**Background**

Owners of a household electric meat grinder want to juice tomatoes and berries without buying a second machine. We need a juicer attachment that clamps to the grinder's size 5 chamber in place of its knife and plate. We are a mid-sized appliance maker with moulding, metalworking, casting, finishing and assembly, and regional suppliers for most other processes and standard parts.

**Goals**

- Deliver juice free of skins and seeds of 1.5 mm and larger.
- Let the user set the dryness of the pulp by hand while running, with at most 0.5 N m. The control withstands 1 N m.
- Juice and pulp leave at least 75 mm apart, each into its own dish. An 80 mm high dish fits under the juice outlet.
- Come apart for hand washing with no tools beyond the grinder's own 6 mm brush and 1.2 mm wire hook. The brush passes through the pulp passage.
- Any outer part that clips on releases at 10 to 40 N.

**Constraints**

- Volume: 100,000 a year.
- Seat: 54 mm bore, 4 mm deep, with a flat ledge from 47.5 mm diameter outward. A key underneath is 4 mm wide and 1.5 mm high.
- Ring nut: 49 mm opening, lip 4 mm thick.
- The grinder's feed worm stays in. Its 8 mm square runs from a shoulder 10 mm behind the ledge up to the ledge. An 8 mm round pin continues 8 mm ahead of it.
- Drive: 200 rpm, clockwise seen from the motor, 6 N m steady, runs of 10 minutes. Fruit pressure reaches 3 bar.
- The chamber axis is 150 mm above the worktop.
- Projection from the ledge: at most 125 mm. Mass: at most 350 g.
- Fruit acid and warm washing water. Materials touching food meet the food-contact standards for their kind.

The designer's answer:

**What the grinder dictates**

The grinder supplies the motor, the feed and the clamp. The attachment has to take 6 N m from an 8 mm square, hold fruit at 3 bar and seal on a narrow ledge. At full pressure over the whole screw, the thrust cannot exceed 0.3 N/mm² × π × 20.1² = 380 N. It pushes the screw back onto the worm's shoulder, so the attachment needs no thrust bearing.

The flange is 53.7 mm in the 54 mm seat, and a 4.2 mm notch takes the key. The key also carries the torque reaction: 6,000 / 26 = 230 N on about 4.3 mm², or some 55 MPa. That rules out a polypropylene body, which yields at around 30 MPa. The neck ahead of the flange is 48 mm, so the ring nut passes over it. A 47 × 1 mm O-ring in a 0.8 mm deep groove is squeezed 20 % against the ledge.

**Squeezing by taper**

A left-hand flight carries fruit toward the nose when the worm turns clockwise seen from the motor. Fruit that loses its juice takes less room, so the room has to shrink on the way. The crest radius falls at 5° from 20.1 mm at the ledge to 13.6 mm at the tip, and the core from 10 to 7.4 mm. The ring between them drops from 955 to 411 mm², or 2.3:1.

A cylindrical screw would need a 33 mm core at the nose for the same squeeze. That is a thick lump to cast, in a bore with no draft of its own. The tapered bore releases its die core, and the auger comes clear of the wall as soon as it is drawn back for washing.

The lead is 11 mm and the flight makes 6.8 turns. Five flutes, 0.8 mm deep, in the upper bore keep the fruit from turning with the auger. The wall there is 2.2 mm; taken as a closed ring, it sees 0.3 × 19 / 2.2 = 2.6 MPa.

**Keeping the flight off the strainer**

The flight runs 0.4 mm inside the bore. Carrying the auger on the worm's pin alone is tempting, but the pin has 0.05 mm of play over 7.5 mm of pilot. At the tip, 70 mm away, that becomes nearly 0.5 mm, and the flight rubs. So the nose gets a bush, and worm and auger run as one shaft between the grinder's bearing and that bush.

A stainless 304 shaft is cast into the auger. Its rear end is a socket, 8.2 mm square with an 8.05 mm pilot ahead of it; its front end is a 5.8 mm journal. A rolled knurl, 11 mm long on the 14 mm barrel and left out of the model, passes the torque to the casting at 6,000 / 7 / 484 mm² = 1.8 MPa. An auger wholly of stainless steel, about 38 cm³, would weigh 300 g and use up most of the mass limit, so the rest is aluminium.

When the press runs empty the auger can creep forward. The acetal bush's collar stops it after 1 mm, before its end rubs on the body's end wall.

**A strainer that comes out**

Radial holes spread round the underside cannot be cast in one pull. The body therefore has a window, lined by a separate screen of 0.61 mm spring steel 301 with 188 holes of 1.3 mm, 250 mm² in all. Its inner face continues the bore, so the flight sweeps close along it.

A bar across the window halves the span to about 24 mm. Taken as a flat strip, the screen sees 0.3 × 24² / 8 = 21.6 N mm per mm, or about 750 MPa across a row of holes. Full-hard strip yields at about 965 MPa, and the curve lowers the stress.

The screen slides in under a ledge along each edge. A 24 mm tongue drops ahead of a 0.5 mm stop. Lifting it that far strains a flat strip by 3 × 0.61 × 0.5 / (2 × 24²) = 0.08 %. The curve across it adds to that, but the strip springs back from 0.5 %. The grinder's hook goes through a 1.3 mm hole in the tongue, which strains like the others.

**Holding the pulp back**

A fixed outlet gives one dryness. A needle valve on the axis would take the bush's place and bring back the rubbing tip. So the pulp leaves through a 10.6 × 6.5 mm throat under the bush, and a vertical M12 × 1.5 screw closes it like a gate.

Shut, the 10 mm plunger stops 0.35 mm above the throat's floor. After 4.25 turns it has risen 6.4 mm and the full 60 mm² is open. Pressure reaches up to the seal in its 12.4 mm bore and lifts the screw with 0.3 × 121 = 36 N. The thread's 2.5° lead angle is self-locking, and a 10 × 1.5 mm O-ring adds drag and keeps juice from rising out of the boss.

**Two streams, two dishes**

Pulp drops from a lip 111.5 mm from the ledge, 6 mm past the end of the juice tray. The tray's floor falls 15° toward a side spout about 77 mm from the axis. The tray hangs on neck and nose and clicks 0.7 mm into a groove under the neck. A splash cover snaps on above, and its skirts turn spray back into the tray. Both are polypropylene with 1.8 mm walls, and 1.5 to 2 mm at the cover's ends.

**Making 100,000 a year**

- Body and auger: die-cast aluminium EN AC-44300, polished. The body takes a core from each end, then the seal groove, bush seat and thread are machined. The auger's flanks slope 15° so that the die releases, and its crest is turned true to the journal.
- Shaft and adjusting screw: cold headed from stainless 304. Thread and knurls are rolled.
- Screen: perforated and blanked flat, then wrapped on a tapered mandrel.
- Bush, knob, tray and cover: injection moulded, the knob directly round the screw's tail.
- Bought: the two silicone O-rings.

**Putting it together**

The bush is pressed in from the flange end. The flange seal, screen and auger follow. On the grinder, the ring nut goes over the body before the tray, screw and cover, because the knob stands too high to pass through it. The tray goes on next, for the same reason, then the screw with its O-ring, then the cover. Loose, the auger rests 24.5 mm out of its cone and the assembly measures 146 mm; mounting pushes it home.

**Check against the brief**

- Seeds and skins of 1.5 mm: to be tested. The largest opening is 1.3 mm, which stops round seeds, but slim seeds and soft skins may be forced through at 3 bar.
- Dryness set at 0.5 N m: to be tested. Pressure adds little; the O-ring's drag decides. At 1 N m the knob's grip on the screw's 6.5 mm tail sees 1,000 / 3.25 / 73 mm² = 4 MPa, which is low for acetal. Once the knob's head bears on the boss, the thread also pulls the tail's groove against the acetal, and that load has to be worked out.
- Outlets 75 mm apart: met, about 83 mm from the spout's nearest edge to the near side of the pulp lip.
- Dish of 80 mm: met, 95 mm free.
- Washing: met for the auger, screw, tray and cover. Freeing the screen is to be tested, because the 1.2 mm hook has only 0.1 mm of play in its hole. The bush stays in and is brushed in place. The screw's thread gets wet and needs rinsing.
- Brush of 6 mm: met, the throat is 6.5 mm high.
- Release at 10 to 40 N: missed by the cover. The tray is estimated at 16 to 20 N and the cover at 17 N pulled straight, but peeled at its large end the cover lets go at about 4 N. All are to be tested. Before release, the cover's large end must be redrawn to grip the neck harder, so that peeling it takes at least 10 N while the straight pull stays under 40 N. The model still has the large end that lets go at about 4 N.
- Projection of 125 mm: met, 111.5 mm.
- Mass of 350 g: estimated at 300 g, to be weighed.
- Fit to seat, key, worm and nut: met on the given sizes. A seat under 53.7 mm would not take the flange.
- Torque and pressure: to be tested. The key notch's 55 MPa and the 1.8 MPa at the auger's knurl are well below the casting's yield of about 130 MPa, but the screen's rough estimate reaches 750 of 965 MPa, and the window opens the body's ring. Running clearance with the worm's own play, sealing and bush wear over 10-minute runs are to be tested.
- Fruit acid and warm water: to be tested on the polished aluminium.
- Food contact: to be confirmed by the suppliers' certificates. The castings are in EN AC-44300, because A380 holds more copper than EN 601 allows.

Two more points stay open, and one trade-off remains. The seal groove's outer rim is only 0.4 mm thick at the key notch; whether it survives machining has to be tried on castings. The screen's tongue has no stop against over-lifting, and forcing it with more than about 15 N would bend it. A stop that limits the lift must be added before release. The tray's floor also leans 4° lengthwise, so some juice runs beside the gutter, though still within the spout.

design.py (build123d, millimetres) builds the pieces and their assembly, and ends with product, the parts list, where each made piece names the folder of its shop programs. Its other words: bodies: what moves as one, the first standing still; joins: how the copies of a body hold; joints: a tree, each at 0 in the pose drawn; holds_by: the pair that keeps a setting, or hand, or load; stops: copies that meet at the end of a range; order: each copy with the way it comes from, and how far; show: about six seconds of the product at work; stands: false if it is held, hung or bolted down; mounted: what a wall, door or bench holds; comes_out: pulls right out; part_of: the larger machine; yearly: how many are made in a year; spec: the ratings, loads, sizes and flows of such a product.

FILE: design.py
"""Juice-press attachment for a household meat grinder."""
from math import atan, degrees, radians, sin, sqrt, tan

from build123d import *

# Stations (_X) lie along the auger's axis: 0 is the body's rear face, on the seat's ledge; the nose is toward -x.

# Auger, at its working place
LEAD = 11  # left hand
FLIGHT_R, TAPER = 20.1, tan(radians(5))  # the crest at x = 0, and its slope
CORE_R, CORE_TAPER = 10, tan(radians(2))
FLIGHT_BASE, FLANK, ROOT_BLEND = 6.5, 15, 0.8
FLIGHT_END_X, FLIGHT_END_ANGLE = 3, 60  # the angle counts from the top toward the back
FLIGHT_ARC, TIP_X = 7 * 360 - 60, -74
HUB_X, HUB_EDGE = 10, 1.5  # the hub takes the place of the size 5 knife, from the ledge to the worm's shoulder
DRAWN_OUT = 24.5

# Cast-in shaft. Its socket fits the 8 mm knife square and the 8 mm pin of a size 5 worm, so that both run as one shaft
SOCKET_D, SOCKET_L, SOCKET_FLOOR = 14, 20, 3
SQUARE, SQUARE_L, PILOT_D = 8.2, 10.5, 8.05
SHAFT_D, JOURNAL_D, JOURNAL_L, POINT_D, POINT_L, CENTRE_D = 8, 5.8, 10, 3.4, 1.5, 2

# Body
FLANGE_D, FLANGE_X, FLANGE_T = 53.7, -2.4, 1.8  # size 5 plate seat, 54
SPIGOT_D, NECK_D = 51.5, 48  # the ring nut passes over the neck
LUGS, LUG_W, LUG_R = 3, 3.5, 26.5
NOTCH_W, NOTCH_R, CHEEK_W = 4.2, 25.3, 2.5  # underneath, for the 4 mm key that stands 1.5 into a size 5 seat
NOSE_R, NOSE_DROP, NOSE_X, NOSE_CHAMFER = 11, 3.5, -106.7, 1  # its lower half is dropped, round the throat
LIP_X, LIP_R = -111.5, 9.2
BOSS_X, BOSS_D, BOSS_Z, BOSS_BLEND = -94.5, 16.4, 22.5, 0.8
WALL, SHOULDER_X, WAIST_X, CAST_DRAFT = 3, -77, -82, 2  # cone under the cover
CLEARANCE = 0.4  # from flight to bore and screen
NECK_X, RAMP_L, RAMP_H = -15.3, 2, 0.9  # end of the neck and its lead-in
DETENT_X, DETENT_W, DETENT_RAMP = -10, 2.2, 40  # groove under the neck that holds the tray and sheds drips
BEAD_R, BEAD_L = 3, 7  # one on each side, for the cover
KEY_W, KEY_Z, KEY_POINT = 3, 15, 1  # rib that keeps the tray upright
MOUTH_R, FUNNEL_X = 22, -10  # inlet
FLUTES, FLUTE_D, FLUTE_DEPTH, FLUTE_STEP = 5, 4, 0.8, 30
WINDOW_X0, WINDOW_X1, WINDOW_ANGLE = -20, -70, 56  # juice window
BAR_X, BAR_W, KEEL_W = (WINDOW_X0 + WINDOW_X1) / 2, 3, 9  # bar under the screen, and keel under its tongue
STOP_W, STOP_H, STOP_SLOT_L = 3, 0.5, 7  # stop behind the tongue, and the slot ahead of it for the hook
LEDGE_Z, LEDGE_DRAFT = -1.5, 1  # ledges over the screen's long edges
END_X, SEAT_D, SEAT_L, SEAT_LEAD = -76, 8, 10.7, 0.3  # end wall, swept by the flight, and the bush's seat in it
THROAT_W, THROAT_H, THROAT_Z, THROAT_X = 10.6, 6.5, -8.6, -102.5  # pulp passage under the bush
PORT = [(END_X + 2, 15, 8, -9), (END_X - 4, 11.4, 7, THROAT_Z)]  # its mouth: station, width, height, middle
THREAD_D, PITCH, TAP_Z = 12, 1.5, -4  # M12 x 1.5
GLAND_D, GLAND_DEPTH, GLAND_LEAD = 12.4, 12, 0.3  # bore for the screw's seal

# O-rings
SEAL_BORE, SEAL_CORD, SEAL_STRETCH = 47, 1, 0.4  # bears on the ledge of a size 5 seat, 47.5 to 54
GROOVE_W, GROOVE_DEPTH = 1.2, 0.8
RING_BORE, RING_CORD, RING_GROOVE_W = 10, 1.5, 1.9

# Screen and bush
SCREEN_T, SCREEN_X0, SCREEN_X1, SCREEN_PLAY = 0.61, -17.5, -73, 0.2
HOLE_D, HOLE_PITCH, HOLE_STEP, HOLES_ACROSS, HOLE_ROWS = 1.3, 2.25, 9, 12, 22
TONGUE_W, TONGUE_L, SLIT_W = 6, 24, 0.9  # the tongue springs down ahead of the stop; a wire hook lifts it
HOOK_D, HOOK_X = HOLE_D, -20.5  # the hook's hole drains into the tray, so it strains like the others
BUSH_BORE, BUSH_DRAFT, BUSH_D, BUSH_LEAD = 6.05, 0.5, 8.1, 0.9  # the bore closes by 0.1 in the seat
BUSH_COLLAR_D, BUSH_COLLAR_T, BUSH_L, BUSH_FLOOR = 10, 1, 10.2, 0.9

# Adjusting screw and its knob: z = 0 is the underside of the knob's head
HEAD_D, HEAD_T = 16.8, 3.6
BLADE_H, BLADE_T, BLADE_R, BLADE_SWING, BLADE_TURN = 10.5, 2.4, 7.8, 1.1, 35
SLEEVE_D, SLEEVE_L = 12.1, 9  # its end backs the seal
RING_Z = -SLEEVE_L - RING_GROOVE_W / 2  # the seal sits on the screw's seamless neck, between sleeve and collar
COLLAR_Z, COLLAR_EDGE = -11.8, 0.3  # underside of the screw's collar, which is as wide as the sleeve
THREAD_END, THREAD_TOP, BLANK_D, RELIEF_D = -24, -14, 11, 10  # the thread and its relief are rolled on the blank
PLUNGER_D, PLUNGER_EDGE, SCREW_L = 10, 2.8, 34  # plain end that shuts the throat
TAIL_D, TAIL_Z0, TAIL_Z1, TAIL_EDGE = 6.5, -6, 1.5, 0.8  # knurled, inside the knob
ANCHOR_D, ANCHOR_Z0, ANCHOR_Z1 = 5.3, -2.4, -0.4  # groove in the tail
TURNS = 4.25  # from shut to a clear throat; the seal holds for two more

# Tray and cover
SHELL, DRAFT, PLAY = 1.8, 2, 0.2
TRAY_BARB, COVER_BARB, COVER_GRIP = 0.7, 0.6, 2  # snaps: the cover's small end on the beads, its large end round the neck
END_T, NOSE_NOTCH_R = 1.5, 13.6  # the cover's end walls
RELIEF_R, RELIEF_Z, NIB_R = 25.2, 2, 4  # thin the large arch to a spring that rests on the neck
TRAY_X0, TRAY_X1 = -9.5, -105.2  # leaves 4 for the lip of the ring nut
BIG_ARCH_R, SMALL_ARCH_R = 32, 19.5
BACK_Y0, BACK_Y1, BACK_Z = 38, 30, -4  # back wall
FLOOR_Z, FLOOR_FALL, FLOOR_LEAN, FLOOR_EDGE = -32, 15, 4, 5
SPOUT_Y, SPOUT_Z, SPOUT_FOOT = -76, -45, -60
GUTTER_X, GUTTER_Y, GUTTER_R, GUTTER_DEPTH, GUTTER_BLEND = -44, -12, 6.5, 4, 1
# The outline at the height of the axis, and the rim from each arch down to the spout; the third figure is a corner's radius
TRAY_PLAN = [(TRAY_X0, BACK_Y0, 7), (-25, BACK_Y0, 40), (TRAY_X1, BACK_Y1, 7), (TRAY_X1, -20, 20), (-99.5, -33, 10),
             (-64, -72, 10), (-61, -100, 0), (-28, -100, 0), (-26, -59, 25), (TRAY_X0, -38, 15)]
BIG_RIM = [(-BIG_ARCH_R - 1, -17, 12), (-50, -29, 40)]
SMALL_RIM = [(-SMALL_ARCH_R - 1, -12, 10), (-65, -34.5, 10)]
COVER_X0, COVER_X1, COVER_R, COVER_EDGE = -12.4, -85.5, 29.8, 1
SKIRT_Z0, SKIRT_Z1 = -17.5, -15.5
STEP_X, STEP_L, STEP_H, STEP_BLEND = -75.5, 4, 1.8, 6
DIMPLE_X, DIMPLE_R, DIMPLE_DEPTH = -54, 5, 0.3

AXIS_Z = 55  # the gutter's tip is the lowest point


def crest(x):
    return FLIGHT_R + TAPER * x


def core(x):
    return CORE_R + CORE_TAPER * x


def bore(x):
    return crest(x) + CLEARANCE


def bead_y():
    return NOSE_NOTCH_R + COVER_BARB - BEAD_R


def rounded_outline(corners):
    """A face through (u, v, corner radius) points."""
    with BuildSketch() as outline:
        Polygon(*[c[:2] for c in corners], align=None)
        for u, v, radius in corners:
            if radius:
                fillet(outline.vertices().sort_by_distance((u, v, 0))[0], radius)
    face = outline.face()
    return face if face.normal_at().Z > 0 else -face


def turned(corners, arc=360, middle=0):
    """Revolves (x, r, corner radius) points about x; a sector is centred that many degrees from the bottom."""
    with BuildPart() as part:
        with BuildSketch(Plane.XY.rotated((middle - 90 - arc / 2, 0, 0))):
            add(rounded_outline(corners))
        revolve(axis=Axis.X, revolution_arc=arc)
    return part.part


def nose_section(radius):
    return Pos(0, -NOSE_DROP / 2) * SlotCenterToCenter(NOSE_DROP, 2 * radius, rotation=90, mode=Mode.PRIVATE)


def body_outside():
    neck, ramp_x = NECK_D / 2, NECK_X - 2 * RAMP_L
    with BuildPart() as part:
        add(turned([(0, 0, 0), (0, SPIGOT_D / 2, 0), (FLANGE_X, SPIGOT_D / 2, 0.4), (FLANGE_X, FLANGE_D / 2, 0.6),
                    (FLANGE_X - FLANGE_T, FLANGE_D / 2, 0.5), (FLANGE_X - FLANGE_T - 0.2, neck, 0.5),
                    (NECK_X, neck, 0), (NECK_X - RAMP_L, neck - RAMP_H, 1), (ramp_x, bore(ramp_x) + WALL, 1.5),
                    (SHOULDER_X, bore(SHOULDER_X) + WALL, 2), (WAIST_X, NOSE_R - 0.5, 0), (WAIST_X, 0, 0)]))
        with BuildSketch(Plane.YZ.offset(SHOULDER_X)):
            add(nose_section(NOSE_R))
        extrude(amount=LIP_X - SHOULDER_X)
        fillet(part.edges(Select.NEW), 1.5)
        fillet(part.faces().sort_by(Axis.X)[0].edges(), 0.6)
        # Only the lower half runs on as the pulp lip; the upper half has a lead-in for the tray
        add(turned([(LIP_X - 1, 0, 0), (NOSE_X, 0, 0), (NOSE_X, NOSE_R - NOSE_CHAMFER, 0), (NOSE_X + 2 * NOSE_CHAMFER, NOSE_R + NOSE_CHAMFER, 0),
                    (LIP_X - 1, NOSE_R + NOSE_CHAMFER, 0)], 180, 180), mode=Mode.SUBTRACT)
        # Screw boss, blended into the nose
        with BuildSketch(Plane.XY.offset(BOSS_Z)), Locations((BOSS_X, 0)):
            Circle(BOSS_D / 2)
        extrude(amount=-BOSS_Z, taper=-1)
        fillet(part.edges(Select.LAST).filter_by(GeomType.BSPLINE), BOSS_BLEND)
        # Pointed key rib
        with BuildPart():
            with BuildSketch(Plane.YZ.offset(NOSE_X + 0.2)), Locations((0, KEY_Z)):
                Trapezoid(KEY_W + 0.3, 7, 88, align=(Align.CENTER, Align.MAX))
            rib = extrude(amount=BOSS_X - NOSE_X)
            chamfer(rib.faces().sort_by(Axis.X)[0].edges().sort_by(Axis.Z)[1:], KEY_POINT)
        # Detent for the tray
        floor, foot = TRAY_BARB + PLAY / 2 - neck, DETENT_X - DETENT_W
        with BuildSketch(Plane.XZ):
            Polygon((DETENT_X, floor), (foot, floor), (foot - 1 / tan(radians(DETENT_RAMP)), floor - 1), (DETENT_X + 0.1, floor - 1), align=None)
        extrude(amount=neck, both=True, mode=Mode.SUBTRACT)
        # Beads for the cover
        with BuildSketch(Plane.YZ.offset(COVER_X1 - PLAY)), PolarLocations(bead_y(), 2):
            Circle(BEAD_R)
        extrude(amount=BEAD_L)
        # Lugs on the spigot, and a wide one underneath, notched with the flange for the seat's key
        with BuildSketch(Plane.YZ):
            with PolarLocations(LUG_R, LUGS, 180):
                RectangleRounded(4, LUG_W, 0.5, align=(Align.MAX, Align.CENTER))
            with Locations((0, -LUG_R)):
                RectangleRounded(NOTCH_W + 2 * CHEEK_W, 4, 1.5, align=(Align.CENTER, Align.MIN))
        extrude(amount=FLANGE_X - FLANGE_T / 2)
        with BuildSketch(Plane.YZ), Locations((0, -NOTCH_R)):
            RectangleRounded(NOTCH_W, 4, 0.3, align=(Align.CENTER, Align.MAX))
        extrude(amount=FLANGE_X - 2 * FLANGE_T, mode=Mode.SUBTRACT)
    return part.part


def ledge(play=0):
    """The plane of the ledges that hold the screen down."""
    return Plane((SCREEN_X1, 0, LEDGE_Z - play), z_dir=(-tan(radians(LEDGE_DRAFT)), 0, 1))


def body_bore(stop_x=SCREEN_X0 + SCREEN_PLAY):
    """The room from the mouth to the screw; the screen's stop reaches forward to stop_x."""
    recess_x = SCREEN_X1 - SCREEN_PLAY
    with BuildPart() as part:
        # Recess for the screen, with a ledge over each edge and a stop behind it
        add(turned([(0, 0, 0), (0, bore(0) + SCREEN_T, 0), (recess_x, bore(recess_x) + SCREEN_T, 0), (recess_x, 0, 0)]))
        split(bisect_by=ledge(), keep=Keep.BOTTOM)
        with Locations((0, 0, STOP_H - bore(SCREEN_X0) - SCREEN_T)):
            Box(-stop_x, STOP_W, 5, align=(Align.MAX, Align.CENTER, Align.MAX), mode=Mode.SUBTRACT)
        # Funnel and cone
        add(turned([(0, 0, 0), (0, MOUTH_R, 0), (FUNNEL_X, bore(FUNNEL_X), 0), (END_X, bore(END_X), 1.5), (END_X, 0, 0)]))
        # The cone's floor steps up by about 1 into the throat
        for x, width, height, z in [*PORT, (BOSS_X, THROAT_W, THROAT_H, THROAT_Z)]:
            with BuildSketch(Plane.YZ.offset(x)), Locations((0, z)):
                SlotOverall(width, height)
        loft(ruled=True)
        # Flutes that keep the fruit from turning with the auger
        flute = Plane((recess_x, 0, bore(recess_x) + FLUTE_DEPTH - FLUTE_D / 2), x_dir=(0, 1, 0), z_dir=(1, 0, TAPER))
        with BuildSketch(*[Plane(Rot(FLUTE_STEP * (i - FLUTES // 2), 0, 0) * flute.location) for i in range(FLUTES)]):
            Circle(FLUTE_D / 2)
        extrude(amount=-recess_x - 2)
    return part.part


def body_outlet():
    """From the screw out to the lip."""
    with BuildPart() as part:
        with BuildSketch(Plane.YZ.offset(THROAT_X)):
            add(nose_section(LIP_R))
        extrude(amount=LIP_X - THROAT_X, taper=-CAST_DRAFT)
        fillet(part.faces().sort_by(Axis.X)[-1].edges(), 0.6)
        with BuildSketch(Plane.YZ.offset(BOSS_X)), Locations((0, THROAT_Z)):
            SlotOverall(THROAT_W, THROAT_H)
        extrude(amount=THROAT_X - BOSS_X - 1, taper=-CAST_DRAFT)
    return part.part


def body_window():
    """Juice window under the screen, parted by the bar and the keel, and the slot for the hook."""
    w0, w1 = (bore(x) * sin(radians(WINDOW_ANGLE)) for x in (WINDOW_X0, WINDOW_X1))
    with BuildPart() as part:
        with BuildSketch(Plane.XY.offset(-5)) as window:
            Polygon((WINDOW_X0, -w0), (WINDOW_X0, w0), (WINDOW_X1, w1), (WINDOW_X1, -w1), align=None)
            with Locations((BAR_X, 0)):
                Rectangle(BAR_W + 1, NECK_D, mode=Mode.SUBTRACT)
                Rectangle(-BAR_X, KEEL_W + 1, align=(Align.MIN, Align.CENTER), mode=Mode.SUBTRACT)
            fillet(window.vertices(), 1.5)
        extrude(amount=-NECK_D / 2, taper=-CAST_DRAFT)
        with BuildSketch(Plane.XY.offset(-bore(SCREEN_X0) + 1)), Locations((SCREEN_X0 + SCREEN_PLAY, 0)):
            Rectangle(STOP_SLOT_L, STOP_W + 1, align=(Align.MAX, Align.CENTER))
        extrude(amount=-NECK_D / 2, taper=-CAST_DRAFT)
    return part.part


def make_body():
    with BuildPart() as part:
        add(body_outside())
        add([body_bore(), body_outlet(), body_window()], mode=Mode.SUBTRACT)
        # Groove for the flange seal
        with BuildSketch(Plane.YZ):
            Circle((SEAL_BORE + SEAL_STRETCH) / 2 + GROOVE_W)
            Circle((SEAL_BORE + SEAL_STRETCH) / 2, mode=Mode.SUBTRACT)
        extrude(amount=-GROOVE_DEPTH, mode=Mode.SUBTRACT)
        with Locations(Plane.YZ.offset(END_X)):
            CounterSinkHole(SEAT_D / 2, SEAT_D / 2 + SEAT_LEAD, SEAT_L, 60)
        # Gland, thread and the plunger's guide
        with Locations((BOSS_X, 0, BOSS_Z)):
            CounterSinkHole(GLAND_D / 2, GLAND_D / 2 + GLAND_LEAD, GLAND_DEPTH, 60)
            CounterBoreHole((THREAD_D - PITCH) / 2, THREAD_D / 2, BOSS_Z - TAP_Z, BOSS_Z - THROAT_Z)
    return part.part


def auger_flight():
    """Swept along the core, higher than the crest."""
    length, lean, rise = LEAD * FLIGHT_ARC / 360, tan(radians(FLANK)), crest(HUB_X) - core(HUB_X) + 0.3
    start = FLIGHT_END_X - length
    with BuildPart() as part:
        with BuildLine():
            path = Helix(LEAD, length, core(start), (0, 0, start), cone_angle=degrees(atan(CORE_TAPER)), lefthand=True)
        with BuildSketch(Plane.XZ), Locations((core(start), start)):
            flank = [(-1, FLIGHT_BASE / 2 + 1, 0), (-0.15, FLIGHT_BASE / 2 + 1, 0), (-0.15, FLIGHT_BASE / 2, ROOT_BLEND), (rise, FLIGHT_BASE / 2 - rise * lean, 0)]
            add(rounded_outline(flank + [(r, -z, radius) for r, z, radius in flank[::-1]]))
        sweep(path=path, is_frenet=True)
    return part.part


def auger_outside(stock=0):
    """Along z, with the body's stations; stock is left on the crest."""
    with BuildPart() as part:
        with BuildSketch(Plane.XZ):
            add(rounded_outline([(0, TIP_X - 1, 0), (core(TIP_X - 1), TIP_X - 1, 0), (core(HUB_X), HUB_X, HUB_EDGE), (0, HUB_X, 0)]))
        revolve(axis=Axis.Z)
        add(auger_flight(), rotation=(0, 0, 180 - FLIGHT_END_ANGLE + FLIGHT_ARC))
        with BuildSketch(Plane.XZ):
            Polygon((0, TIP_X), (crest(TIP_X) + stock, TIP_X), (crest(HUB_X + 1) + stock, HUB_X + 1), (0, HUB_X + 1), align=None)
        revolve(axis=Axis.Z, mode=Mode.INTERSECT)
    return part.part


def make_auger():
    with BuildPart() as part:
        add(auger_outside())
        with BuildSketch(Plane.XZ):
            Polygon(*shaft_profile(), (0, HUB_X), align=None)
        revolve(axis=Axis.Z, mode=Mode.SUBTRACT)
    return part.part


def shaft_profile():
    """From the centre hole in the pointed journal, along the outside, to the rim of the socket."""
    tip, floor, journal = TIP_X - JOURNAL_L, HUB_X - SOCKET_L - SOCKET_FLOOR, JOURNAL_D / 2
    return [(0, tip + CENTRE_D / 2 / tan(radians(30))), (CENTRE_D / 2, tip), (POINT_D / 2, tip), (journal, tip + POINT_L), (journal, TIP_X + 2),
            (SHAFT_D / 2, TIP_X + 4.5), (SHAFT_D / 2, floor - SOCKET_FLOOR), (SOCKET_D / 2, floor), (SOCKET_D / 2, HUB_X)]


def pilot_profile():
    return [(PILOT_D / 2, HUB_X), (PILOT_D / 2, HUB_X - SOCKET_L), (0, HUB_X - SOCKET_L - 1)]


def make_shaft():
    with BuildPart() as part:
        with BuildSketch(Plane.XZ):
            Polygon(*shaft_profile(), *pilot_profile(), align=None)
        revolve(axis=Axis.Z)
        with BuildSketch(Plane.XY.offset(HUB_X)):
            Rectangle(SQUARE, SQUARE)
        extrude(amount=-SQUARE_L, mode=Mode.SUBTRACT)
    return part.part


def bush_bore():
    """With a countersink that catches the journal's point."""
    floor = BUSH_FLOOR - BUSH_L
    mouth = BUSH_BORE / 2 - floor * tan(radians(BUSH_DRAFT))
    with BuildPart() as part:
        with BuildSketch(Plane.XZ):
            add(rounded_outline([(0, floor, 0), (BUSH_BORE / 2, floor, 0.4), (mouth, BUSH_COLLAR_T - BUSH_LEAD, 0),
                                 (mouth + BUSH_LEAD, BUSH_COLLAR_T, 0), (0, BUSH_COLLAR_T, 0)]))
        revolve(axis=Axis.Z)
    return part.part


def make_bush():
    """A cup, so that no juice gets behind it; z = 0 is the underside of the collar."""
    with BuildPart() as part:
        with BuildSketch(Plane.XZ):
            Polygon((0, -BUSH_L), (BUSH_D / 2 - 0.3, -BUSH_L), (BUSH_D / 2, 0.8 - BUSH_L), (BUSH_D / 2, 0),
                    (BUSH_COLLAR_D / 2, 0), (BUSH_COLLAR_D / 2, BUSH_COLLAR_T), (0, BUSH_COLLAR_T), align=None)
        revolve(axis=Axis.Z)
        add(bush_bore(), mode=Mode.SUBTRACT)
    return part.part


def screen_holes():
    """Station and angle from the bottom of each hole: staggered rows that leave out the bar and the keel."""
    holes = []
    for row in range(HOLE_ROWS):
        x, count = BAR_X + HOLE_PITCH * (row - (HOLE_ROWS - 1) / 2), HOLES_ACROSS - row % 2
        clear = degrees((KEEL_W / 2 + HOLE_D) / bore(x)) if x > BAR_X else 0
        angles = [HOLE_STEP * (i - (count - 1) / 2) for i in range(count)]
        holes += [(x, angle) for angle in angles if abs(angle) >= clear and abs(x - BAR_X) > BAR_W / 2]
    return holes


def hole_plane(x, angle):
    return Plane(Rot(angle, 0, 0) * Plane((x, 0, -bore(x)), x_dir=(1, 0, -TAPER), z_dir=(TAPER, 0, 1)).location)


def make_screen():
    ends = (SCREEN_X0, SCREEN_X1)
    with BuildPart() as part:
        add(turned([(x, bore(x), 0) for x in ends] + [(x, bore(x) + SCREEN_T, 0) for x in ends[::-1]], 180))
        split(bisect_by=ledge(SCREEN_PLAY), keep=Keep.BOTTOM)
        # Two slits free the tongue
        with BuildSketch(Plane.XY), Locations((SCREEN_X0, 0)), GridLocations(0, TONGUE_W + SLIT_W, 1, 2):
            SlotOverall(2 * TONGUE_L, SLIT_W)
        extrude(amount=-MOUTH_R, mode=Mode.SUBTRACT)
        with Locations(hole_plane(HOOK_X, 0)):
            Cylinder(HOOK_D / 2, 3, mode=Mode.SUBTRACT)
        with Locations(*[hole_plane(x, angle) for x, angle in screen_holes()]):
            Cylinder(HOLE_D / 2, 3, mode=Mode.SUBTRACT)
    return part.part

def knob_head():
    top, reach = HEAD_T + BLADE_H, BLADE_R + 0.5
    with BuildPart() as part:
        # S-shaped finger blade with round shoulders
        with BuildSketch(Plane.XY.offset(HEAD_T).rotated((0, 0, BLADE_TURN))):
            with BuildLine():
                ThreePointArc((0, -reach), (-BLADE_SWING, -reach / 2), (0, 0))
                ThreePointArc((0, 0), (BLADE_SWING, reach / 2), (0, reach))
                offset(amount=BLADE_T / 2 + 0.1)
            make_face()
        extrude(amount=BLADE_H + 1, taper=1)
        with BuildSketch(Plane.XZ):
            add(rounded_outline([(0, HEAD_T, 0), (BLADE_R, HEAD_T, 0), (BLADE_R - 0.4, top, 2.5), (0, top, 0)]))
        revolve(axis=Axis.Z, mode=Mode.INTERSECT)
        with BuildSketch(Plane.XZ):
            add(rounded_outline([(0, 0, 0), (HEAD_D / 2, 0, 0), (HEAD_D / 2 - 0.1, HEAD_T, 0.4), (0, HEAD_T, 0)]))
        revolve(axis=Axis.Z)
    return part.part


def knob_sleeve():
    with BuildPart() as part:
        Cylinder(SLEEVE_D / 2, SLEEVE_L, align=(Align.CENTER, Align.CENTER, Align.MAX))
    return part.part


def make_knob():
    with BuildPart() as part:
        add([knob_head(), knob_sleeve()])
        add(make_screw(), mode=Mode.SUBTRACT)
    return part.part


def screw_outline():
    """As headed: plunger, blank for the thread, collar, neck for the seal, tail."""
    plunger, blank, collar, neck, collar_top = PLUNGER_D / 2, BLANK_D / 2, SLEEVE_D / 2, RING_BORE / 2, RING_Z - RING_GROOVE_W / 2
    return rounded_outline([(0, -SCREW_L, 0), (plunger, -SCREW_L, PLUNGER_EDGE), (plunger, THREAD_END, 0), (blank, THREAD_END + blank - plunger, 0),
                            (blank, COLLAR_Z, 0), (collar, COLLAR_Z, COLLAR_EDGE), (collar, collar_top, COLLAR_EDGE), (neck, collar_top, COLLAR_EDGE),
                            (neck, -SLEEVE_L, 0), (TAIL_D / 2, TAIL_Z0, 0),
                            (TAIL_D / 2, TAIL_Z1 - TAIL_EDGE, 0), (TAIL_D / 2 - TAIL_EDGE, TAIL_Z1, 0), (0, TAIL_Z1, 0)])


def make_screw():
    plunger, thread = PLUNGER_D / 2, THREAD_D / 2
    with BuildPart() as part:
        with BuildSketch(Plane.XZ):
            add(screw_outline())
            # Rolled: the thread, its relief and the anchor groove
            Polygon((plunger, THREAD_END), (thread, THREAD_END + thread - plunger), (thread, THREAD_TOP), (plunger, THREAD_TOP), align=None)
            for d, z0, z1 in ((RELIEF_D, THREAD_TOP, COLLAR_Z), (ANCHOR_D, ANCHOR_Z0, ANCHOR_Z1)):
                with Locations((d / 2, z0)):
                    Rectangle(thread, z1 - z0, align=(Align.MIN, Align.MIN), mode=Mode.SUBTRACT)
        revolve(axis=Axis.Z)
    return part.part


def tray_tub(inset):
    """The tray's outer form (inset 0) or its room (inset SHELL), before the rim is cut."""
    top = BIG_ARCH_R + 10
    floor = Plane((TRAY_X0, 0, FLOOR_Z), x_dir=(1, 0, -tan(radians(FLOOR_LEAN))),
                  z_dir=(tan(radians(FLOOR_LEAN)), -tan(radians(FLOOR_FALL)), 1))
    with BuildPart() as part:
        with BuildSketch(Plane.XY.offset(top)):
            add(rounded_outline(TRAY_PLAN))
            offset(amount=top * tan(radians(DRAFT)) - inset, kind=Kind.INTERSECTION)
        extrude(amount=-top - 70, taper=DRAFT)
        split(bisect_by=floor.offset(inset), keep=Keep.TOP)
        base = part.faces().sort_by(Axis(floor.origin, floor.z_dir))[0]
        fillet(base.edges().sort_by(Axis.Y)[1:], FLOOR_EDGE - inset)
        # Gutter: a round channel that falls more steeply than the floor
        head, tail = (floor.intersect(Axis((GUTTER_X, y, 0), (0, 0, 1))) for y in (GUTTER_Y, SPOUT_Y))
        run = tail - floor.z_dir * GUTTER_DEPTH - head
        with BuildSketch(Plane(head + floor.z_dir * (GUTTER_R + SHELL), x_dir=floor.z_dir.cross(run), z_dir=run)):
            Circle(GUTTER_R + SHELL - inset)
        extrude(amount=run.length + 10)
        fillet(part.edges(Select.NEW).filter_by(GeomType.ELLIPSE), GUTTER_BLEND + inset)
    return part.part


def tray_rim():
    """All that lies under the tray's rim and its two arches."""
    with BuildPart() as part:
        for radius, rim, blend, reach in ((BIG_ARCH_R, BIG_RIM, 1, 80), (SMALL_ARCH_R, SMALL_RIM, 4, -80)):
            with BuildSketch(Plane.YZ.offset(GUTTER_X)):
                add(rounded_outline([(60, -80, 0), (60, BACK_Z, 0), (radius + 0.2, BACK_Z, blend), (radius, 0, 0), (-radius, 0, 0), *rim,
                                     (SPOUT_Y, SPOUT_Z, 6), (SPOUT_Y - 4, SPOUT_FOOT, 0), (-100, SPOUT_FOOT, 0), (-100, -80, 0)]))
                with BuildLine():
                    CenterArc((0, 0), radius, 0, 180)
                    Line((-radius, 0), (radius, 0))
                make_face()
            extrude(amount=reach)
    return part.part


def tray_openings():
    """One for the neck, one for the nose and its key. The tray hangs on both, so their play lies underneath."""
    with BuildPart() as part:
        with BuildSketch(Plane.YZ.offset(TRAY_X0)):
            Circle(NECK_D / 2 + PLAY)
            with Locations((0, RELIEF_Z)):
                Circle(RELIEF_R)
            with Locations((0, NECK_D / 2 + NIB_R)):
                Circle(NIB_R, mode=Mode.SUBTRACT)
            # The flat underneath is the barb
            with Locations((0, TRAY_BARB - NECK_D / 2)):
                Rectangle(NECK_D, 2, align=(Align.CENTER, Align.MAX), mode=Mode.SUBTRACT)
        extrude(amount=4, both=True)
        with BuildSketch(Plane.YZ.offset(TRAY_X1)):
            with Locations((0, -PLAY)):
                add(nose_section(NOSE_R + PLAY))
            RectangleRounded(KEY_W + 3 * PLAY, KEY_Z + 1.5 * PLAY, 0.5, align=(Align.CENTER, Align.MIN))
        extrude(amount=4, both=True)
    return part.part


def make_tray():
    with BuildPart() as part:
        add(tray_tub(0))
        add(tray_tub(SHELL), mode=Mode.SUBTRACT)
        add(tray_rim(), mode=Mode.INTERSECT)
        add(tray_openings(), mode=Mode.SUBTRACT)
    return part.part


def cover_hood(inset):
    """The cover's outer form (inset 0) or its room (inset SHELL)."""
    def radius(x):
        return COVER_R - inset + TAPER * (x - COVER_X0)

    x0, x1, low = COVER_X0 + 2, COVER_X1 - 2, STEP_X - STEP_L
    with BuildPart() as part:
        add(turned([(x0, 0, 0), (x0, radius(x0), 0), (STEP_X + inset / 5, radius(STEP_X), STEP_BLEND - inset),
                    (low + inset / 5, radius(low) - STEP_H, STEP_BLEND + inset), (x1, radius(x1) - STEP_H, 0), (x1, 0, 0)], 180, 180))
        extrude(part.faces().sort_by(Axis.Z)[0], 2 - SKIRT_Z0, taper=-1)
        # Side view; the end walls have their draft inside
        if inset:
            side = [(COVER_X1 + END_T, SKIRT_Z0 - 1, 0), (COVER_X0 - END_T, SKIRT_Z0 - 1, 0),
                    (COVER_X0 - END_T - 0.5, COVER_R + 1, 0), (COVER_X1 + END_T + 0.5, COVER_R + 1, 0)]
        else:
            side = [(COVER_X1, SKIRT_Z1, 0), (COVER_X0, SKIRT_Z0, 0), (COVER_X0, COVER_R + 1, 0), (COVER_X1, COVER_R + 1, 0)]
        with BuildSketch(Plane.XZ):
            add(rounded_outline(side))
        extrude(amount=COVER_R + 2, both=True, mode=Mode.INTERSECT)
        for end in (0, -1):
            fillet(part.faces().sort_by(Axis.X)[end].edges().sort_by(Axis.Z)[1:], SHELL / 3 if inset else COVER_EDGE)
    return part.part


def cover_notches():
    """The large one reaches past the middle of the neck, the small one clicks over the beads; both open downward as a lead-in."""
    large, small, bottom = NECK_D / 2 + PLAY / 2, NOSE_NOTCH_R, SKIRT_Z0 - 1
    mouth = NECK_D / 2 - COVER_GRIP
    barb_z = -sqrt(large**2 - mouth**2)
    with BuildPart() as part:
        with BuildSketch(Plane.YZ.offset(COVER_X0)):
            Circle(large)
            Polygon((-mouth, barb_z), (-mouth - 3, bottom), (mouth + 3, bottom), (mouth, barb_z), align=None)
        extrude(amount=3, both=True)
        with BuildSketch(Plane.YZ.offset(COVER_X1)):
            Circle(small)
            Polygon((-small, 0), (-small, -BEAD_R), (-small - 3, bottom), (small + 3, bottom), (small, -BEAD_R), (small, 0), align=None)
            with PolarLocations(bead_y(), 2):
                Circle(BEAD_R + PLAY / 2)
            # A nib lands on the nose
            with Locations((0, NOSE_R + PLAY / 2 + NIB_R)):
                Circle(NIB_R, mode=Mode.SUBTRACT)
        extrude(amount=3, both=True)
    return part.part


def cover_outside():
    with BuildPart() as part:
        add(cover_hood(0))
        with Locations((DIMPLE_X, 0, COVER_R + TAPER * (DIMPLE_X - COVER_X0) + DIMPLE_R - DIMPLE_DEPTH)):
            Sphere(DIMPLE_R, rotation=(90, 0, 0), mode=Mode.SUBTRACT)
    return part.part


def make_cover():
    with BuildPart() as part:
        add(cover_outside())
        add([cover_hood(SHELL), cover_notches()], mode=Mode.SUBTRACT)
    return part.part


def make_o_ring(bore_d, cord):
    with BuildPart() as part:
        Torus((bore_d + cord) / 2, cord / 2)
    return part.part


if __name__ == "__main__":
    on_axis = Pos(0, 0, AXIS_Z)
    along_x = on_axis * Rot(0, 90, 0)
    on_boss = on_axis * Pos(BOSS_X, 0, BOSS_Z)
    assembly = Compound(children=[
        on_axis * make_body(),  # Body-1
        along_x * Pos(0, 0, DRAWN_OUT) * make_auger(),  # Auger-1
        along_x * Pos(0, 0, DRAWN_OUT) * make_shaft(),  # Auger shaft-1
        along_x * Pos(0, 0, END_X) * make_bush(),  # Nose bush-1
        on_axis * make_screen(),  # Screen-1
        along_x * Pos(0, 0, SEAL_CORD / 2 - GROOVE_DEPTH) * make_o_ring(SEAL_BORE, SEAL_CORD),  # Flange seal-1
        on_boss * make_screw(),  # Adjusting screw-1
        on_boss * make_knob(),  # Screw knob-1
        on_boss * Pos(0, 0, RING_Z) * make_o_ring(RING_BORE, RING_CORD),  # Screw seal-1
        on_axis * make_tray(),  # Juice tray-1
        on_axis * make_cover(),  # Splash cover-1
    ])

END_FLOAT = TIP_X - END_X - BUSH_COLLAR_T
INLET = [-2, 0, AXIS_Z + MOUTH_R - 1.5]

product = {
    "name": "Juice-press attachment for a meat grinder",
    "yearly": 100000,
    "part_of": "electric meat grinder",
    "stands": False,
    "mounted": ["Body-1"],  # by the grinder's ring nut, which also squeezes the flange seal
    "pieces": {
        "Body": {"folder": "body", "material": "aluminium EN AC-44300", "finish": "polished aluminium",
                 "threads": [{"male": False, "d": THREAD_D, "pitch": PITCH, "from": [BOSS_X, 0, BOSS_Z - GLAND_DEPTH], "to": [BOSS_X, 0, TAP_Z]}]},
        "Auger": {"folder": "auger", "material": "aluminium EN AC-44300", "finish": "polished aluminium"},
        "Auger shaft": {"folder": "shaft", "material": "stainless steel 304", "finish": "stainless steel"},
        "Nose bush": {"folder": "bush", "material": "acetal (POM)", "finish": "white plastic"},
        # The screen is full-hard strip, so that its tongue springs back
        "Screen": {"folder": "screen", "material": "stainless spring steel 301", "finish": "stainless steel"},
        "Adjusting screw": {"folder": "screw", "material": "stainless steel 304", "finish": "stainless steel",
                            "threads": [{"male": True, "d": THREAD_D, "pitch": PITCH, "from": [0, 0, THREAD_END], "to": [0, 0, THREAD_TOP]}]},
        "Screw knob": {"folder": "knob", "material": "acetal (POM)", "finish": "white plastic"},
        "Juice tray": {"folder": "tray", "material": "PP", "finish": "white plastic"},
        "Splash cover": {"folder": "cover", "material": "PP", "finish": "white plastic"},
        "Flange seal": {"bought": f"ORING {SEAL_BORE}x{SEAL_CORD}", "material": "silicone"},
        "Screw seal": {"bought": f"ORING {RING_BORE}x{RING_CORD}", "material": "silicone"},
    },
    "bodies": {"housing": ["Body-1"], "auger": ["Auger-1", "Auger shaft-1"], "screw": ["Adjusting screw-1", "Screw knob-1", "Screw seal-1"]},
    "joins": [
        ["Auger-1", "Auger shaft-1", "overmould"],  # die cast round the shaft
        ["Screw knob-1", "Adjusting screw-1", "overmould"],
        ["Nose bush-1", "Body-1", "press"],
        ["Screen-1", "Body-1", "snap"],
        ["Flange seal-1", "Body-1", "press"],  # held by its own stretch on the groove's inner wall
        ["Juice tray-1", "Body-1", "snap"],
        ["Splash cover-1", "Body-1", "snap"],
    ],
    "joints": [
        # The auger works at slide = -DRAWN_OUT: its journal runs in the bush, and the mincer's worm carries its hub, turns it and takes the thrust
        {"name": "auger", "type": "turn-slide", "on": "housing", "moves": "auger", "at": [END_X, 0, AXIS_Z], "axis": [1, 0, 0],
         "range": [-DRAWN_OUT - END_FLOAT, JOURNAL_L - TIP_X - DRAWN_OUT + 2], "comes_out": True},
        # The seal drags over the working turns; beyond them the screw comes out for washing
        {"name": "adjust", "type": "screw", "on": "housing", "moves": "screw", "at": [BOSS_X, 0, AXIS_Z + BOSS_Z], "axis": [0, 0, 1],
         "pitch": PITCH, "range": [0, 360 * SCREW_L / PITCH], "comes_out": True, "holds_by": ["Screw seal-1", "Body-1"]},
    ],
    "stops": [{"joint": "adjust", "at": 0, "between": ["Screw knob-1", "Body-1"]},
              {"joint": "auger.slide", "at": -DRAWN_OUT - END_FLOAT, "between": ["Auger-1", "Nose bush-1"]}],
    "order": [
        {"put": ["Body-1"]},
        {"put": ["Nose bush-1"], "from": [1, 0, 0], "travel": 90},
        {"put": ["Flange seal-1"], "from": [1, 0, 0], "travel": 10},
        {"put": ["Screen-1"], "from": [1, 0, 0], "travel": 80},
        {"group": "auger", "steps": [{"put": ["Auger-1"]}, {"put": ["Auger shaft-1"], "from": [1, 0, 0], "travel": 100}]},
        {"put": ["@auger"], "from": [1, 0, 0], "travel": 90},
        {"put": ["Juice tray-1"], "from": [-1, 0, 0], "travel": 110},
        {"group": "screw", "steps": [{"put": ["Adjusting screw-1"]}, {"put": ["Screw knob-1"], "from": [0, 0, 1], "travel": 15},
                                     {"put": ["Screw seal-1"], "from": [0, 0, -1], "travel": 30}]},
        {"put": ["@screw"], "from": [0, 0, 1], "travel": 36},
        {"put": ["Splash cover-1"], "from": [0, 0, 1], "travel": 50},
    ],
    "show": [{"move": {"auger.slide": -DRAWN_OUT}, "seconds": 1}, {"move": {"adjust": 360 * TURNS}, "seconds": 1.2},
             {"move": {"auger.turn": -720}, "seconds": 1.6, "steady": True}, {"move": {"adjust": 540, "auger.turn": -1260}, "seconds": 1.2, "steady": True},
             {"move": {"auger.turn": -1800}, "seconds": 1.2, "steady": True}],
    "spec": {
        "size": [146, None, None],
        "grams": 300,
        "loads": [{"joint": "auger.turn", "newton_metres": 6}, {"joint": "adjust", "newton_metres": 1}, {"in": "Body-1", "bar": 3}],
        "flows": [{"of": "fruit pulp", "in": INLET, "out": [THROAT_X, 0, AXIS_Z + THROAT_Z], "open": {"adjust": 360 * TURNS, "auger.slide": -DRAWN_OUT}, "bore": 3},
                  # From the window the juice drips into the open tray and runs to its spout
                  {"of": "juice", "in": INLET, "out": [BAR_X - 10, 0, AXIS_Z - bore(BAR_X - 10) - WALL / 2], "open": {"auger.slide": -DRAWN_OUT}, "bore": 1}],
    },
}
